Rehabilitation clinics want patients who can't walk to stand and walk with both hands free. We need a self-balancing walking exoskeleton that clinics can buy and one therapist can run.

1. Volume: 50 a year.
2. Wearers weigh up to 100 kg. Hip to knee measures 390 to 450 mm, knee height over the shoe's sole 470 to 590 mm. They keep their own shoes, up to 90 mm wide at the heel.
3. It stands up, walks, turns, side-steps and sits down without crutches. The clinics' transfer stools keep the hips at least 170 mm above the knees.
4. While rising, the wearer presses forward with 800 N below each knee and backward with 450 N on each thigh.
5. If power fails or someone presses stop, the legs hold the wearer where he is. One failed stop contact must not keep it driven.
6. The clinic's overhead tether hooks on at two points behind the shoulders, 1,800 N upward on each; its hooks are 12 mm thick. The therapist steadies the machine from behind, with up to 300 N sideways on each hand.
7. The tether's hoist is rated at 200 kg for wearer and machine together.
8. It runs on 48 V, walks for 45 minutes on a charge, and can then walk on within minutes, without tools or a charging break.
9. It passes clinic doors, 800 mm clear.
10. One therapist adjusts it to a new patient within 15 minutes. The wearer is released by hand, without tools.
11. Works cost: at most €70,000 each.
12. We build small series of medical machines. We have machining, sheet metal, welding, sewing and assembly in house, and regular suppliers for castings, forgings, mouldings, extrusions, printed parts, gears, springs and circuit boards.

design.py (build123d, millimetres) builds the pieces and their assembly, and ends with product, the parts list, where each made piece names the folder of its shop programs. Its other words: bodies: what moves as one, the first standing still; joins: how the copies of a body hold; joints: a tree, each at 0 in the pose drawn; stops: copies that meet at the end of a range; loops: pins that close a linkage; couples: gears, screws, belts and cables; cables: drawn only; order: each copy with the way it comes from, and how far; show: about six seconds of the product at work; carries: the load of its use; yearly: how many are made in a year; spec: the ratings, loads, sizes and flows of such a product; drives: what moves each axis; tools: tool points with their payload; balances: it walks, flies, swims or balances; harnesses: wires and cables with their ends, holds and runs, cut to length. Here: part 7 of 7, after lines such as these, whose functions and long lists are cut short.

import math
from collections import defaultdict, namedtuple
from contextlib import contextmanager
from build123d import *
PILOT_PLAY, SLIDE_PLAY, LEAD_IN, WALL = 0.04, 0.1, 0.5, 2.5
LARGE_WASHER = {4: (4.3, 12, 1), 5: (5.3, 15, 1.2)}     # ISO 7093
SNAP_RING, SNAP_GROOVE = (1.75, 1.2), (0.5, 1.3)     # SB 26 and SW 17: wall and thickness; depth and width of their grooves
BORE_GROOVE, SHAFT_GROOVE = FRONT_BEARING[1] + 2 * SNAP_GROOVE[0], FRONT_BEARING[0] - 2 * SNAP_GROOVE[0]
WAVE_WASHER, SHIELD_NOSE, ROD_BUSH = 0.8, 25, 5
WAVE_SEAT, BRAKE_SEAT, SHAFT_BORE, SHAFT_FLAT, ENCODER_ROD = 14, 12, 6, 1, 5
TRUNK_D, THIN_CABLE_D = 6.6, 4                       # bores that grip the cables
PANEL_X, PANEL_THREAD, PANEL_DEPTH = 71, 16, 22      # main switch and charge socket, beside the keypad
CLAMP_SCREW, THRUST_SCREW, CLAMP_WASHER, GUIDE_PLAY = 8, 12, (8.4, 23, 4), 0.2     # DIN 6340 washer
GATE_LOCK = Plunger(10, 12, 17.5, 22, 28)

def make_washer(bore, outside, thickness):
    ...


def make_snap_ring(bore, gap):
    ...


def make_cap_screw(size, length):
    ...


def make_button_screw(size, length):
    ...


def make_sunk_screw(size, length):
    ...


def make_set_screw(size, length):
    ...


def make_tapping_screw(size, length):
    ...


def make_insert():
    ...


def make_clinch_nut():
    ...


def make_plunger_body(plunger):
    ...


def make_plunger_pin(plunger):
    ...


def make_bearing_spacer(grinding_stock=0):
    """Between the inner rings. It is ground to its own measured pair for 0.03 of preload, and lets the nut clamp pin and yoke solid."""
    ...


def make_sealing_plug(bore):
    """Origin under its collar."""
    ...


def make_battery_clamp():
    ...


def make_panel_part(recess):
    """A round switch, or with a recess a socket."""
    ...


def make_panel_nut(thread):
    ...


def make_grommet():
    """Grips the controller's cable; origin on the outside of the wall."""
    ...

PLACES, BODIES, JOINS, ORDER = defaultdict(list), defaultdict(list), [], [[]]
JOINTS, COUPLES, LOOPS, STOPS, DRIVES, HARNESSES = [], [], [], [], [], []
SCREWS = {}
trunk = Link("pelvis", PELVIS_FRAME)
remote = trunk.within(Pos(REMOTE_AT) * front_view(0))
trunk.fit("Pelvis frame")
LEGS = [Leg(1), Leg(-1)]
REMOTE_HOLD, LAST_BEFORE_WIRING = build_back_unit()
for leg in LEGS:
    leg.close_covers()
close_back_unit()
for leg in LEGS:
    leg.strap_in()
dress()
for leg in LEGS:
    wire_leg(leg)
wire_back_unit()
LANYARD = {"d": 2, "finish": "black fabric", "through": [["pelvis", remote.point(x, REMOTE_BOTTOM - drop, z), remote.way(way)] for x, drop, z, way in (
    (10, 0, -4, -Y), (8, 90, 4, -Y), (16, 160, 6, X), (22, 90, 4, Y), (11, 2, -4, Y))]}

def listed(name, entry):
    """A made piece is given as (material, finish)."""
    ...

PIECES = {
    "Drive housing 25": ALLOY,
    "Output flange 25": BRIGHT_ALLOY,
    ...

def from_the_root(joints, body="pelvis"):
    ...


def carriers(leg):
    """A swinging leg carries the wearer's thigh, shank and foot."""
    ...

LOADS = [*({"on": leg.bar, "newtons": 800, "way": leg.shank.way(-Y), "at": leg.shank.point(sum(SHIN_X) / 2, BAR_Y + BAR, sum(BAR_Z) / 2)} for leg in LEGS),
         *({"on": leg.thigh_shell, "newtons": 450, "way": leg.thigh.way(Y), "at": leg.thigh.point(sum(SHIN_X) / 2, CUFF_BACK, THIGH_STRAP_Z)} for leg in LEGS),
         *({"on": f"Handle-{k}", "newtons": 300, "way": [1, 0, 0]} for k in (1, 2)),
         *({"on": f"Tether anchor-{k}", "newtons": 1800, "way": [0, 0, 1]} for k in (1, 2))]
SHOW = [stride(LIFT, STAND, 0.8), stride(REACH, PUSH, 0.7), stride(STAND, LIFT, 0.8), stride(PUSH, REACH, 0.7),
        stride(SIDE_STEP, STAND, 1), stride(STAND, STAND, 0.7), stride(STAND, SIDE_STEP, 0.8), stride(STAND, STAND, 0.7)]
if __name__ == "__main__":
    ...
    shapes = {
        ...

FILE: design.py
        "Bore snap ring": make_snap_ring(BORE_GROOVE - 2 * SNAP_RING[0], 6),
        "Shaft snap ring": make_snap_ring(SHAFT_GROOVE, 2),
        "Rod bush": make_washer(ENCODER_ROD + PILOT_PLAY, SHAFT_BORE - PILOT_PLAY, ROD_BUSH),
        "Bearing spacer": make_bearing_spacer(),
        "Large washer M4": make_washer(*LARGE_WASHER[4]),
        "Large washer M5": make_washer(*LARGE_WASHER[5]),
        "Clamp washer": make_washer(*CLAMP_WASHER),
        "Thrust screw": make_set_screw(CLAMP_SCREW, THRUST_SCREW),
        "Clinch nut": make_clinch_nut(),
        "Threaded insert": make_insert(),
        "Battery clamp": make_battery_clamp(),
        "Gate lock body": make_plunger_body(GATE_LOCK),
        "Gate lock pin": make_plunger_pin(GATE_LOCK),
        "Main switch": make_panel_part(0),
        "Charge socket": make_panel_part(10),
        "Panel nut": make_panel_nut(PANEL_THREAD),
        "Cable grommet": make_grommet(),
        "Foot grommet": make_sealing_plug(THIN_CABLE_D),
        "Blanking plug": make_sealing_plug(0),
        "Button screw M3x5": make_button_screw(3, 5),
        "Button screw M3x6": make_button_screw(3, 6),
        "Button screw M3x8": make_button_screw(3, 8),
        "Button screw M3x10": make_button_screw(3, 10),
        "Button screw M3x12": make_button_screw(3, 12),
        "Button screw M4x8": make_button_screw(4, 8),
        "Button screw M4x10": make_button_screw(4, 10),
        "Button screw M4x12": make_button_screw(4, 12),
        "Button screw M4x16": make_button_screw(4, 16),
        "Button screw M5x12": make_button_screw(5, 12),
        "Button screw M5x25": make_button_screw(5, 25),
        "Button screw M8x30": make_button_screw(8, 30),
        "Cap screw M3x8": make_cap_screw(3, 8),
        "Cap screw M3x10": make_cap_screw(3, 10),
        "Cap screw M3x12": make_cap_screw(3, 12),
        "Cap screw M4x3": make_cap_screw(4, 3),
        "Cap screw M4x8": make_cap_screw(4, 8),
        "Cap screw M4x12": make_cap_screw(4, 12),
        "Cap screw M4x16": make_cap_screw(4, 16),
        "Cap screw M4x35": make_cap_screw(4, 35),
        "Cap screw M4x40": make_cap_screw(4, 40),
        "Cap screw M5x50": make_cap_screw(5, 50),
        "Cap screw M6x16": make_cap_screw(6, 16),
        "Cap screw M6x20": make_cap_screw(6, 20),
        "Cap screw M6x25": make_cap_screw(6, 25),
        "Cap screw M8x20": make_cap_screw(8, 20),
        "Cap screw M8x25": make_cap_screw(8, 25),
        "Cap screw M8x30": make_cap_screw(8, 30),
        "Set screw M3x3": make_set_screw(3, 3),
        "Sunk screw M2.5x8": make_sunk_screw(2.5, 8),
        "Sunk screw M3x6": make_sunk_screw(3, 6),
        "Sunk screw M3x10": make_sunk_screw(3, 10),
        "Sunk screw M3x16": make_sunk_screw(3, 16),
        "Sunk screw M4x12": make_sunk_screw(4, 12),
        "Sunk screw M4x16": make_sunk_screw(4, 16),
        "Sunk screw M4x25": make_sunk_screw(4, 25),
        "Sunk screw M5x12": make_sunk_screw(5, 12),
        "Sunk screw M5x16": make_sunk_screw(5, 16),
        "Sunk screw M5x20": make_sunk_screw(5, 20),
        "Sunk screw M5x35": make_sunk_screw(5, 35),
        "Sunk screw M6x20": make_sunk_screw(6, 20),
        "Sunk screw M6x25": make_sunk_screw(6, 25),
        "Sunk screw M6x30": make_sunk_screw(6, 30),
        "Sunk screw M8x20": make_sunk_screw(8, 20),
        "Sunk screw M8x30": make_sunk_screw(8, 30),
        "Tapping screw 2.9x13": make_tapping_screw(2.9, 13),
    }
    assembly = Compound(children=[
        *[place * shapes["Drive housing 25"] for place in PLACES["Drive housing 25"]],  # Drive housing 25
        *[place * shapes["Output flange 25"] for place in PLACES["Output flange 25"]],  # Output flange 25
        *[place * shapes["Seal sleeve 25"] for place in PLACES["Seal sleeve 25"]],  # Seal sleeve 25
        *[place * shapes["Retainer 25"] for place in PLACES["Retainer 25"]],  # Retainer 25
        *[place * shapes["Knee retainer"] for place in PLACES["Knee retainer"]],  # Knee retainer
        *[place * shapes["Stop buffer 25"] for place in PLACES["Stop buffer 25"]],  # Stop buffer 25
        *[place * shapes["Encoder rod 25"] for place in PLACES["Encoder rod 25"]],  # Encoder rod 25
        *[place * shapes["End cover 25"] for place in PLACES["End cover 25"]],  # End cover 25
        *[place * shapes["Crossed roller outer 25"] for place in PLACES["Crossed roller outer 25"]],  # Crossed roller outer 25
        *[place * shapes["Crossed roller inner 25"] for place in PLACES["Crossed roller inner 25"]],  # Crossed roller inner 25
        *[place * shapes["Flexspline 25"] for place in PLACES["Flexspline 25"]],  # Flexspline 25
        *[place * shapes["Circular spline 25"] for place in PLACES["Circular spline 25"]],  # Circular spline 25
        *[place * shapes["Wave generator 25"] for place in PLACES["Wave generator 25"]],  # Wave generator 25
        *[place * shapes["Lip seal 25"] for place in PLACES["Lip seal 25"]],  # Lip seal 25
        *[place * shapes["Drive housing 32"] for place in PLACES["Drive housing 32"]],  # Drive housing 32
        *[place * shapes["Output flange 32"] for place in PLACES["Output flange 32"]],  # Output flange 32
        *[place * shapes["Seal sleeve 32"] for place in PLACES["Seal sleeve 32"]],  # Seal sleeve 32
        *[place * shapes["Retainer 32"] for place in PLACES["Retainer 32"]],  # Retainer 32
        *[place * shapes["Stop buffer 32"] for place in PLACES["Stop buffer 32"]],  # Stop buffer 32
        *[place * shapes["Encoder rod 32"] for place in PLACES["Encoder rod 32"]],  # Encoder rod 32
        *[place * shapes["End cover 32"] for place in PLACES["End cover 32"]],  # End cover 32
        *[place * shapes["Crossed roller outer 32"] for place in PLACES["Crossed roller outer 32"]],  # Crossed roller outer 32
        *[place * shapes["Crossed roller inner 32"] for place in PLACES["Crossed roller inner 32"]],  # Crossed roller inner 32
        *[place * shapes["Flexspline 32"] for place in PLACES["Flexspline 32"]],  # Flexspline 32
        *[place * shapes["Circular spline 32"] for place in PLACES["Circular spline 32"]],  # Circular spline 32
        *[place * shapes["Wave generator 32"] for place in PLACES["Wave generator 32"]],  # Wave generator 32
        *[place * shapes["Lip seal 32"] for place in PLACES["Lip seal 32"]],  # Lip seal 32
        *[place * shapes["Motor flange"] for place in PLACES["Motor flange"]],  # Motor flange
        *[place * shapes["Motor cup"] for place in PLACES["Motor cup"]],  # Motor cup
        *[place * shapes["Rotor shaft"] for place in PLACES["Rotor shaft"]],  # Rotor shaft
        *[place * shapes["End shield"] for place in PLACES["End shield"]],  # End shield
        *[place * shapes["Servo board"] for place in PLACES["Servo board"]],  # Servo board
        *[place * shapes["Drum cover"] for place in PLACES["Drum cover"]],  # Drum cover
        *[place * shapes["Stator"] for place in PLACES["Stator"]],  # Stator
        *[place * shapes["Rotor"] for place in PLACES["Rotor"]],  # Rotor
        *[place * shapes["Front bearing outer"] for place in PLACES["Front bearing outer"]],  # Front bearing outer
        *[place * shapes["Front bearing inner"] for place in PLACES["Front bearing inner"]],  # Front bearing inner
        *[place * shapes["Rear bearing outer"] for place in PLACES["Rear bearing outer"]],  # Rear bearing outer
        *[place * shapes["Rear bearing inner"] for place in PLACES["Rear bearing inner"]],  # Rear bearing inner
        *[place * shapes["Brake"] for place in PLACES["Brake"]],  # Brake
        *[place * shapes["Brake hub"] for place in PLACES["Brake hub"]],  # Brake hub
        *[place * shapes["Encoder ring"] for place in PLACES["Encoder ring"]],  # Encoder ring
        *[place * shapes["Encoder magnet"] for place in PLACES["Encoder magnet"]],  # Encoder magnet
        *[place * shapes["Pelvis frame"] for place in PLACES["Pelvis frame"]],  # Pelvis frame
        *[place * shapes["Upright"] for place in PLACES["Upright"]],  # Upright
        *[place * shapes["Handle"] for place in PLACES["Handle"]],  # Handle
        *[place * shapes["Tether anchor"] for place in PLACES["Tether anchor"]],  # Tether anchor
        *[place * shapes["Battery door"] for place in PLACES["Battery door"]],  # Battery door
        *[place * shapes["Back shell"] for place in PLACES["Back shell"]],  # Back shell
        *[place * shapes["Door rail"] for place in PLACES["Door rail"]],  # Door rail
        *[place * shapes["Pelvis shell"] for place in PLACES["Pelvis shell"]],  # Pelvis shell
        *[place * shapes["Battery tray"] for place in PLACES["Battery tray"]],  # Battery tray
        *[place * shapes["Battery"] for place in PLACES["Battery"]],  # Battery
        *[place * shapes["Battery dock"] for place in PLACES["Battery dock"]],  # Battery dock
        *[place * shapes["Battery grip"] for place in PLACES["Battery grip"]],  # Battery grip
        *[place * shapes["Latch body"] for place in PLACES["Latch body"]],  # Latch body
        *[place * shapes["Latch knob"] for place in PLACES["Latch knob"]],  # Latch knob
        *[place * shapes["Latch cam"] for place in PLACES["Latch cam"]],  # Latch cam
        *[place * shapes["Computer"] for place in PLACES["Computer"]],  # Computer
        *[place * shapes["Brake resistor"] for place in PLACES["Brake resistor"]],  # Brake resistor
        *[place * shapes["Keypad"] for place in PLACES["Keypad"]],  # Keypad
        *[place * shapes["Stop button"] for place in PLACES["Stop button"]],  # Stop button
        *[place * shapes["Stop button nut"] for place in PLACES["Stop button nut"]],  # Stop button nut
        *[place * shapes["Power board"] for place in PLACES["Power board"]],  # Power board
        *[place * shapes["Foot board"] for place in PLACES["Foot board"]],  # Foot board
        *[place * shapes["Controller board"] for place in PLACES["Controller board"]],  # Controller board
        *[place * shapes["Abduction arm left"] for place in PLACES["Abduction arm left"]],  # Abduction arm left
        *[place * shapes["Abduction arm right"] for place in PLACES["Abduction arm right"]],  # Abduction arm right
        *[place * shapes["Hip bracket left"] for place in PLACES["Hip bracket left"]],  # Hip bracket left
        *[place * shapes["Hip bracket right"] for place in PLACES["Hip bracket right"]],  # Hip bracket right
        *[place * shapes["Hip guard left"] for place in PLACES["Hip guard left"]],  # Hip guard left
        *[place * shapes["Hip guard right"] for place in PLACES["Hip guard right"]],  # Hip guard right
        *[place * shapes["Joint guard"] for place in PLACES["Joint guard"]],  # Joint guard
        *[place * shapes["Trunk clamp"] for place in PLACES["Trunk clamp"]],  # Trunk clamp
        *[place * shapes["Thigh member left"] for place in PLACES["Thigh member left"]],  # Thigh member left
        *[place * shapes["Thigh member right"] for place in PLACES["Thigh member right"]],  # Thigh member right
        *[place * shapes["Thigh slider left"] for place in PLACES["Thigh slider left"]],  # Thigh slider left
        *[place * shapes["Thigh slider right"] for place in PLACES["Thigh slider right"]],  # Thigh slider right
        *[place * shapes["Thigh lid"] for place in PLACES["Thigh lid"]],  # Thigh lid
        *[place * shapes["Slider plate left"] for place in PLACES["Slider plate left"]],  # Slider plate left
        *[place * shapes["Slider plate right"] for place in PLACES["Slider plate right"]],  # Slider plate right
        *[place * shapes["Tie bar"] for place in PLACES["Tie bar"]],  # Tie bar
        *[place * shapes["Thigh scale"] for place in PLACES["Thigh scale"]],  # Thigh scale
        *[place * shapes["Shank scale"] for place in PLACES["Shank scale"]],  # Shank scale
        *[place * shapes["Length nut"] for place in PLACES["Length nut"]],  # Length nut
        *[place * shapes["Thigh cover left"] for place in PLACES["Thigh cover left"]],  # Thigh cover left
        *[place * shapes["Thigh cover right"] for place in PLACES["Thigh cover right"]],  # Thigh cover right
        *[place * shapes["Thigh knob"] for place in PLACES["Thigh knob"]],  # Thigh knob
        *[place * shapes["Bevel case"] for place in PLACES["Bevel case"]],  # Bevel case
        *[place * shapes["Bevel input"] for place in PLACES["Bevel input"]],  # Bevel input
        *[place * shapes["Length screw"] for place in PLACES["Length screw"]],  # Length screw
        *[place * shapes["Knee dog"] for place in PLACES["Knee dog"]],  # Knee dog
        *[place * shapes["Upper shank left"] for place in PLACES["Upper shank left"]],  # Upper shank left
        *[place * shapes["Upper shank right"] for place in PLACES["Upper shank right"]],  # Upper shank right
        *[place * shapes["Lower shank left"] for place in PLACES["Lower shank left"]],  # Lower shank left
        *[place * shapes["Lower shank right"] for place in PLACES["Lower shank right"]],  # Lower shank right
        *[place * shapes["Shank sleeve"] for place in PLACES["Shank sleeve"]],  # Shank sleeve
        *[place * shapes["Shank spindle"] for place in PLACES["Shank spindle"]],  # Shank spindle
        *[place * shapes["Shank nut"] for place in PLACES["Shank nut"]],  # Shank nut
        *[place * shapes["Spindle plate"] for place in PLACES["Spindle plate"]],  # Spindle plate
        *[place * shapes["Spindle head"] for place in PLACES["Spindle head"]],  # Spindle head
        *[place * shapes["Shin post left"] for place in PLACES["Shin post left"]],  # Shin post left
        *[place * shapes["Shin post right"] for place in PLACES["Shin post right"]],  # Shin post right
        *[place * shapes["Shin bar"] for place in PLACES["Shin bar"]],  # Shin bar
        *[place * shapes["Shin block"] for place in PLACES["Shin block"]],  # Shin block
        *[place * shapes["Calf arm"] for place in PLACES["Calf arm"]],  # Calf arm
        *[place * shapes["Calf frame left"] for place in PLACES["Calf frame left"]],  # Calf frame left
        *[place * shapes["Calf frame right"] for place in PLACES["Calf frame right"]],  # Calf frame right
        *[place * shapes["Screw block"] for place in PLACES["Screw block"]],  # Screw block
        *[place * shapes["Bridge"] for place in PLACES["Bridge"]],  # Bridge
        *[place * shapes["Rod"] for place in PLACES["Rod"]],  # Rod
        *[place * shapes["Board plate"] for place in PLACES["Board plate"]],  # Board plate
        *[place * shapes["Board post"] for place in PLACES["Board post"]],  # Board post
        *[place * shapes["Standoff"] for place in PLACES["Standoff"]],  # Standoff
        *[place * shapes["Outer calf cover left"] for place in PLACES["Outer calf cover left"]],  # Outer calf cover left
        *[place * shapes["Outer calf cover right"] for place in PLACES["Outer calf cover right"]],  # Outer calf cover right
        *[place * shapes["Inner calf cover left"] for place in PLACES["Inner calf cover left"]],  # Inner calf cover left
        *[place * shapes["Inner calf cover right"] for place in PLACES["Inner calf cover right"]],  # Inner calf cover right
        *[place * shapes["Rail"] for place in PLACES["Rail"]],  # Rail
        *[place * shapes["Rail slider"] for place in PLACES["Rail slider"]],  # Rail slider
        *[place * shapes["Ball screw"] for place in PLACES["Ball screw"]],  # Ball screw
        *[place * shapes["Ball nut"] for place in PLACES["Ball nut"]],  # Ball nut
        *[place * shapes["Ankle motor"] for place in PLACES["Ankle motor"]],  # Ankle motor
        *[place * shapes["Rod end"] for place in PLACES["Rod end"]],  # Rod end
        *[place * shapes["Rod ball"] for place in PLACES["Rod ball"]],  # Rod ball
        *[place * shapes["Jam nut"] for place in PLACES["Jam nut"]],  # Jam nut
        *[place * shapes["Ankle drum"] for place in PLACES["Ankle drum"]],  # Ankle drum
        *[place * shapes["Ankle cap"] for place in PLACES["Ankle cap"]],  # Ankle cap
        *[place * shapes["Yoke"] for place in PLACES["Yoke"]],  # Yoke
        *[place * shapes["Ankle pin"] for place in PLACES["Ankle pin"]],  # Ankle pin
        *[place * shapes["Taper bearing outer"] for place in PLACES["Taper bearing outer"]],  # Taper bearing outer
        *[place * shapes["Taper bearing inner"] for place in PLACES["Taper bearing inner"]],  # Taper bearing inner
        *[place * shapes["Spacer ring"] for place in PLACES["Spacer ring"]],  # Spacer ring
        *[place * shapes["Lock nut"] for place in PLACES["Lock nut"]],  # Lock nut
        *[place * shapes["Heel bracket"] for place in PLACES["Heel bracket"]],  # Heel bracket
        *[place * shapes["Heel cap"] for place in PLACES["Heel cap"]],  # Heel cap
        *[place * shapes["Foot plate"] for place in PLACES["Foot plate"]],  # Foot plate
        *[place * shapes["Sole plate"] for place in PLACES["Sole plate"]],  # Sole plate
        *[place * shapes["Sole gasket"] for place in PLACES["Sole gasket"]],  # Sole gasket
        *[place * shapes["Tread"] for place in PLACES["Tread"]],  # Tread
        *[place * shapes["Force sensor"] for place in PLACES["Force sensor"]],  # Force sensor
        *[place * shapes["Controller front"] for place in PLACES["Controller front"]],  # Controller front
        *[place * shapes["Controller back"] for place in PLACES["Controller back"]],  # Controller back
        *[place * shapes["Controller key"] for place in PLACES["Controller key"]],  # Controller key
        *[place * shapes["Key switch"] for place in PLACES["Key switch"]],  # Key switch
        *[place * shapes["Key switch stem"] for place in PLACES["Key switch stem"]],  # Key switch stem
        *[place * shapes["Vest back"] for place in PLACES["Vest back"]],  # Vest back
        *[place * shapes["Vest sensor"] for place in PLACES["Vest sensor"]],  # Vest sensor
        *[place * shapes["Back pad"] for place in PLACES["Back pad"]],  # Back pad
        *[place * shapes["Chest strap"] for place in PLACES["Chest strap"]],  # Chest strap
        *[place * shapes["Chest anchor"] for place in PLACES["Chest anchor"]],  # Chest anchor
        *[place * shapes["Chest hook tape"] for place in PLACES["Chest hook tape"]],  # Chest hook tape
        *[place * shapes["Strap keeper"] for place in PLACES["Strap keeper"]],  # Strap keeper
        *[place * shapes["Pad tab"] for place in PLACES["Pad tab"]],  # Pad tab
        *[place * shapes["Chest keeper"] for place in PLACES["Chest keeper"]],  # Chest keeper
        *[place * shapes["Short belt tail"] for place in PLACES["Short belt tail"]],  # Short belt tail
        *[place * shapes["Long belt tail"] for place in PLACES["Long belt tail"]],  # Long belt tail
        *[place * shapes["Pull tab"] for place in PLACES["Pull tab"]],  # Pull tab
        *[place * shapes["Belt"] for place in PLACES["Belt"]],  # Belt
        *[place * shapes["Belt wing"] for place in PLACES["Belt wing"]],  # Belt wing
        *[place * shapes["Flank pad"] for place in PLACES["Flank pad"]],  # Flank pad
        *[place * shapes["Belt panel"] for place in PLACES["Belt panel"]],  # Belt panel
        *[place * shapes["Thigh liner"] for place in PLACES["Thigh liner"]],  # Thigh liner
        *[place * shapes["Ankle pad"] for place in PLACES["Ankle pad"]],  # Ankle pad
        *[place * shapes["Belt webbing"] for place in PLACES["Belt webbing"]],  # Belt webbing
        *[place * shapes["Belt anchor"] for place in PLACES["Belt anchor"]],  # Belt anchor
        *[place * shapes["Belt hook tape"] for place in PLACES["Belt hook tape"]],  # Belt hook tape
        *[place * shapes["Belt badge"] for place in PLACES["Belt badge"]],  # Belt badge
        *[place * shapes["Controller loop"] for place in PLACES["Controller loop"]],  # Controller loop
        *[place * shapes["Thigh strap"] for place in PLACES["Thigh strap"]],  # Thigh strap
        *[place * shapes["Thigh anchor"] for place in PLACES["Thigh anchor"]],  # Thigh anchor
        *[place * shapes["Thigh hook tape"] for place in PLACES["Thigh hook tape"]],  # Thigh hook tape
        *[place * shapes["Thigh strap tail"] for place in PLACES["Thigh strap tail"]],  # Thigh strap tail
        *[place * shapes["Shin strap"] for place in PLACES["Shin strap"]],  # Shin strap
        *[place * shapes["Shin hook tape"] for place in PLACES["Shin hook tape"]],  # Shin hook tape
        *[place * shapes["Post strap"] for place in PLACES["Post strap"]],  # Post strap
        *[place * shapes["Instep strap"] for place in PLACES["Instep strap"]],  # Instep strap
        *[place * shapes["Instep anchor"] for place in PLACES["Instep anchor"]],  # Instep anchor
        *[place * shapes["Instep hook tape"] for place in PLACES["Instep hook tape"]],  # Instep hook tape
        *[place * shapes["Instep strap tail"] for place in PLACES["Instep strap tail"]],  # Instep strap tail
        *[place * shapes["Ankle strap"] for place in PLACES["Ankle strap"]],  # Ankle strap
        *[place * shapes["Ankle anchor"] for place in PLACES["Ankle anchor"]],  # Ankle anchor
        *[place * shapes["Ankle hook tape"] for place in PLACES["Ankle hook tape"]],  # Ankle hook tape
        *[place * shapes["Ankle strap tail"] for place in PLACES["Ankle strap tail"]],  # Ankle strap tail
        *[place * shapes["Shoulder strap left"] for place in PLACES["Shoulder strap left"]],  # Shoulder strap left
        *[place * shapes["Shoulder strap right"] for place in PLACES["Shoulder strap right"]],  # Shoulder strap right
        *[place * shapes["Shoulder pad left"] for place in PLACES["Shoulder pad left"]],  # Shoulder pad left
        *[place * shapes["Shoulder pad right"] for place in PLACES["Shoulder pad right"]],  # Shoulder pad right
        *[place * shapes["Shoulder webbing left"] for place in PLACES["Shoulder webbing left"]],  # Shoulder webbing left
        *[place * shapes["Shoulder webbing right"] for place in PLACES["Shoulder webbing right"]],  # Shoulder webbing right
        *[place * shapes["Shoulder keeper left"] for place in PLACES["Shoulder keeper left"]],  # Shoulder keeper left
        *[place * shapes["Shoulder keeper right"] for place in PLACES["Shoulder keeper right"]],  # Shoulder keeper right
        *[place * shapes["Thigh shell"] for place in PLACES["Thigh shell"]],  # Thigh shell
        *[place * shapes["Shin shell left"] for place in PLACES["Shin shell left"]],  # Shin shell left
        *[place * shapes["Shin shell right"] for place in PLACES["Shin shell right"]],  # Shin shell right
        *[place * shapes["Thigh pad left"] for place in PLACES["Thigh pad left"]],  # Thigh pad left
        *[place * shapes["Thigh pad right"] for place in PLACES["Thigh pad right"]],  # Thigh pad right
        *[place * shapes["Thigh stiffener left"] for place in PLACES["Thigh stiffener left"]],  # Thigh stiffener left
        *[place * shapes["Thigh stiffener right"] for place in PLACES["Thigh stiffener right"]],  # Thigh stiffener right
        *[place * shapes["Thigh piping left"] for place in PLACES["Thigh piping left"]],  # Thigh piping left
        *[place * shapes["Thigh piping right"] for place in PLACES["Thigh piping right"]],  # Thigh piping right
        *[place * shapes["Shin pad left"] for place in PLACES["Shin pad left"]],  # Shin pad left
        *[place * shapes["Shin pad right"] for place in PLACES["Shin pad right"]],  # Shin pad right
        *[place * shapes["Strap loop 40"] for place in PLACES["Strap loop 40"]],  # Strap loop 40
        *[place * shapes["Strap loop 20"] for place in PLACES["Strap loop 20"]],  # Strap loop 20
        *[place * shapes["Buckle 40"] for place in PLACES["Buckle 40"]],  # Buckle 40
        *[place * shapes["Strap bar"] for place in PLACES["Strap bar"]],  # Strap bar

        *[place * shapes["Buckle loop 40"] for place in PLACES["Buckle loop 40"]],  # Buckle loop 40
        *[place * shapes["Release buckle 20"] for place in PLACES["Release buckle 20"]],  # Release buckle 20
        *[place * shapes["Release tongue 20"] for place in PLACES["Release tongue 20"]],  # Release tongue 20
        *[place * shapes["Release buckle 40"] for place in PLACES["Release buckle 40"]],  # Release buckle 40
        *[place * shapes["Release tongue 40"] for place in PLACES["Release tongue 40"]],  # Release tongue 40
        *[place * shapes["Release buckle 50"] for place in PLACES["Release buckle 50"]],  # Release buckle 50
        *[place * shapes["Release tongue 50"] for place in PLACES["Release tongue 50"]],  # Release tongue 50
        *[place * shapes["Zip pull"] for place in PLACES["Zip pull"]],  # Zip pull
        *[place * shapes["Small cable clip"] for place in PLACES["Small cable clip"]],  # Small cable clip
        *[place * shapes["Cable clip"] for place in PLACES["Cable clip"]],  # Cable clip
        *[place * shapes["Dowel 5x12"] for place in PLACES["Dowel 5x12"]],  # Dowel 5x12
        *[place * shapes["Dowel 6x12"] for place in PLACES["Dowel 6x12"]],  # Dowel 6x12
        *[place * shapes["Dowel 3x14"] for place in PLACES["Dowel 3x14"]],  # Dowel 3x14
        *[place * shapes["Dowel 8x24"] for place in PLACES["Dowel 8x24"]],  # Dowel 8x24
        *[place * shapes["Dowel 10x50"] for place in PLACES["Dowel 10x50"]],  # Dowel 10x50
        *[place * shapes["Dowel 12x30"] for place in PLACES["Dowel 12x30"]],  # Dowel 12x30
        *[place * shapes["Wave washer"] for place in PLACES["Wave washer"]],  # Wave washer
        *[place * shapes["Bore snap ring"] for place in PLACES["Bore snap ring"]],  # Bore snap ring
        *[place * shapes["Shaft snap ring"] for place in PLACES["Shaft snap ring"]],  # Shaft snap ring
        *[place * shapes["Rod bush"] for place in PLACES["Rod bush"]],  # Rod bush
        *[place * shapes["Bearing spacer"] for place in PLACES["Bearing spacer"]],  # Bearing spacer
        *[place * shapes["Large washer M4"] for place in PLACES["Large washer M4"]],  # Large washer M4
        *[place * shapes["Large washer M5"] for place in PLACES["Large washer M5"]],  # Large washer M5
        *[place * shapes["Clamp washer"] for place in PLACES["Clamp washer"]],  # Clamp washer
        *[place * shapes["Thrust screw"] for place in PLACES["Thrust screw"]],  # Thrust screw
        *[place * shapes["Clinch nut"] for place in PLACES["Clinch nut"]],  # Clinch nut
        *[place * shapes["Threaded insert"] for place in PLACES["Threaded insert"]],  # Threaded insert
        *[place * shapes["Battery clamp"] for place in PLACES["Battery clamp"]],  # Battery clamp
        *[place * shapes["Gate lock body"] for place in PLACES["Gate lock body"]],  # Gate lock body
        *[place * shapes["Gate lock pin"] for place in PLACES["Gate lock pin"]],  # Gate lock pin
        *[place * shapes["Main switch"] for place in PLACES["Main switch"]],  # Main switch
        *[place * shapes["Charge socket"] for place in PLACES["Charge socket"]],  # Charge socket
        *[place * shapes["Panel nut"] for place in PLACES["Panel nut"]],  # Panel nut
        *[place * shapes["Cable grommet"] for place in PLACES["Cable grommet"]],  # Cable grommet
        *[place * shapes["Foot grommet"] for place in PLACES["Foot grommet"]],  # Foot grommet
        *[place * shapes["Blanking plug"] for place in PLACES["Blanking plug"]],  # Blanking plug
        *[place * shapes["Button screw M3x5"] for place in PLACES["Button screw M3x5"]],  # Button screw M3x5
        *[place * shapes["Button screw M3x6"] for place in PLACES["Button screw M3x6"]],  # Button screw M3x6
        *[place * shapes["Button screw M3x8"] for place in PLACES["Button screw M3x8"]],  # Button screw M3x8
        *[place * shapes["Button screw M3x10"] for place in PLACES["Button screw M3x10"]],  # Button screw M3x10
        *[place * shapes["Button screw M3x12"] for place in PLACES["Button screw M3x12"]],  # Button screw M3x12
        *[place * shapes["Button screw M4x8"] for place in PLACES["Button screw M4x8"]],  # Button screw M4x8
        *[place * shapes["Button screw M4x10"] for place in PLACES["Button screw M4x10"]],  # Button screw M4x10
        *[place * shapes["Button screw M4x12"] for place in PLACES["Button screw M4x12"]],  # Button screw M4x12
        *[place * shapes["Button screw M4x16"] for place in PLACES["Button screw M4x16"]],  # Button screw M4x16
        *[place * shapes["Button screw M5x12"] for place in PLACES["Button screw M5x12"]],  # Button screw M5x12
        *[place * shapes["Button screw M5x25"] for place in PLACES["Button screw M5x25"]],  # Button screw M5x25
        *[place * shapes["Button screw M8x30"] for place in PLACES["Button screw M8x30"]],  # Button screw M8x30
        *[place * shapes["Cap screw M3x8"] for place in PLACES["Cap screw M3x8"]],  # Cap screw M3x8
        *[place * shapes["Cap screw M3x10"] for place in PLACES["Cap screw M3x10"]],  # Cap screw M3x10
        *[place * shapes["Cap screw M3x12"] for place in PLACES["Cap screw M3x12"]],  # Cap screw M3x12
        *[place * shapes["Cap screw M4x3"] for place in PLACES["Cap screw M4x3"]],  # Cap screw M4x3
        *[place * shapes["Cap screw M4x8"] for place in PLACES["Cap screw M4x8"]],  # Cap screw M4x8
        *[place * shapes["Cap screw M4x12"] for place in PLACES["Cap screw M4x12"]],  # Cap screw M4x12
        *[place * shapes["Cap screw M4x16"] for place in PLACES["Cap screw M4x16"]],  # Cap screw M4x16
        *[place * shapes["Cap screw M4x35"] for place in PLACES["Cap screw M4x35"]],  # Cap screw M4x35
        *[place * shapes["Cap screw M4x40"] for place in PLACES["Cap screw M4x40"]],  # Cap screw M4x40
        *[place * shapes["Cap screw M5x50"] for place in PLACES["Cap screw M5x50"]],  # Cap screw M5x50
        *[place * shapes["Cap screw M6x16"] for place in PLACES["Cap screw M6x16"]],  # Cap screw M6x16
        *[place * shapes["Cap screw M6x20"] for place in PLACES["Cap screw M6x20"]],  # Cap screw M6x20
        *[place * shapes["Cap screw M6x25"] for place in PLACES["Cap screw M6x25"]],  # Cap screw M6x25
        *[place * shapes["Cap screw M8x20"] for place in PLACES["Cap screw M8x20"]],  # Cap screw M8x20
        *[place * shapes["Cap screw M8x25"] for place in PLACES["Cap screw M8x25"]],  # Cap screw M8x25
        *[place * shapes["Cap screw M8x30"] for place in PLACES["Cap screw M8x30"]],  # Cap screw M8x30
        *[place * shapes["Set screw M3x3"] for place in PLACES["Set screw M3x3"]],  # Set screw M3x3
        *[place * shapes["Sunk screw M2.5x8"] for place in PLACES["Sunk screw M2.5x8"]],  # Sunk screw M2.5x8
        *[place * shapes["Sunk screw M3x6"] for place in PLACES["Sunk screw M3x6"]],  # Sunk screw M3x6
        *[place * shapes["Sunk screw M3x10"] for place in PLACES["Sunk screw M3x10"]],  # Sunk screw M3x10
        *[place * shapes["Sunk screw M3x16"] for place in PLACES["Sunk screw M3x16"]],  # Sunk screw M3x16
        *[place * shapes["Sunk screw M4x12"] for place in PLACES["Sunk screw M4x12"]],  # Sunk screw M4x12
        *[place * shapes["Sunk screw M4x16"] for place in PLACES["Sunk screw M4x16"]],  # Sunk screw M4x16
        *[place * shapes["Sunk screw M4x25"] for place in PLACES["Sunk screw M4x25"]],  # Sunk screw M4x25
        *[place * shapes["Sunk screw M5x12"] for place in PLACES["Sunk screw M5x12"]],  # Sunk screw M5x12
        *[place * shapes["Sunk screw M5x16"] for place in PLACES["Sunk screw M5x16"]],  # Sunk screw M5x16
        *[place * shapes["Sunk screw M5x20"] for place in PLACES["Sunk screw M5x20"]],  # Sunk screw M5x20
        *[place * shapes["Sunk screw M5x35"] for place in PLACES["Sunk screw M5x35"]],  # Sunk screw M5x35
        *[place * shapes["Sunk screw M6x20"] for place in PLACES["Sunk screw M6x20"]],  # Sunk screw M6x20
        *[place * shapes["Sunk screw M6x25"] for place in PLACES["Sunk screw M6x25"]],  # Sunk screw M6x25
        *[place * shapes["Sunk screw M6x30"] for place in PLACES["Sunk screw M6x30"]],  # Sunk screw M6x30
        *[place * shapes["Sunk screw M8x20"] for place in PLACES["Sunk screw M8x20"]],  # Sunk screw M8x20
        *[place * shapes["Sunk screw M8x30"] for place in PLACES["Sunk screw M8x30"]],  # Sunk screw M8x30
        *[place * shapes["Tapping screw 2.9x13"] for place in PLACES["Tapping screw 2.9x13"]],  # Tapping screw 2.9x13
    ])

product = {
    "name": "Self-balancing walking exoskeleton",
    "yearly": 50,
    "pieces": {**{name: listed(name, entry) for name, entry in PIECES.items()}, **SCREWS},
    "bodies": dict(BODIES),
    "joins": JOINS,
    "joints": from_the_root(JOINTS),
    "stops": STOPS,
    "loops": LOOPS,
    "couples": COUPLES,
    "drives": DRIVES,
    "balances": True,
    "harnesses": HARNESSES,
    "cables": [LANYARD],
    "order": ORDER[0],
    "show": SHOW,
    "carries": [{"on": [leg.plate for leg in LEGS], "newtons": 1000}],     # a wearer of 100 kg
    "tools": [carrier for leg in LEGS for carrier in carriers(leg)],
    "spec": {"grams": 80000, "volts": 48, "loads": LOADS},
}
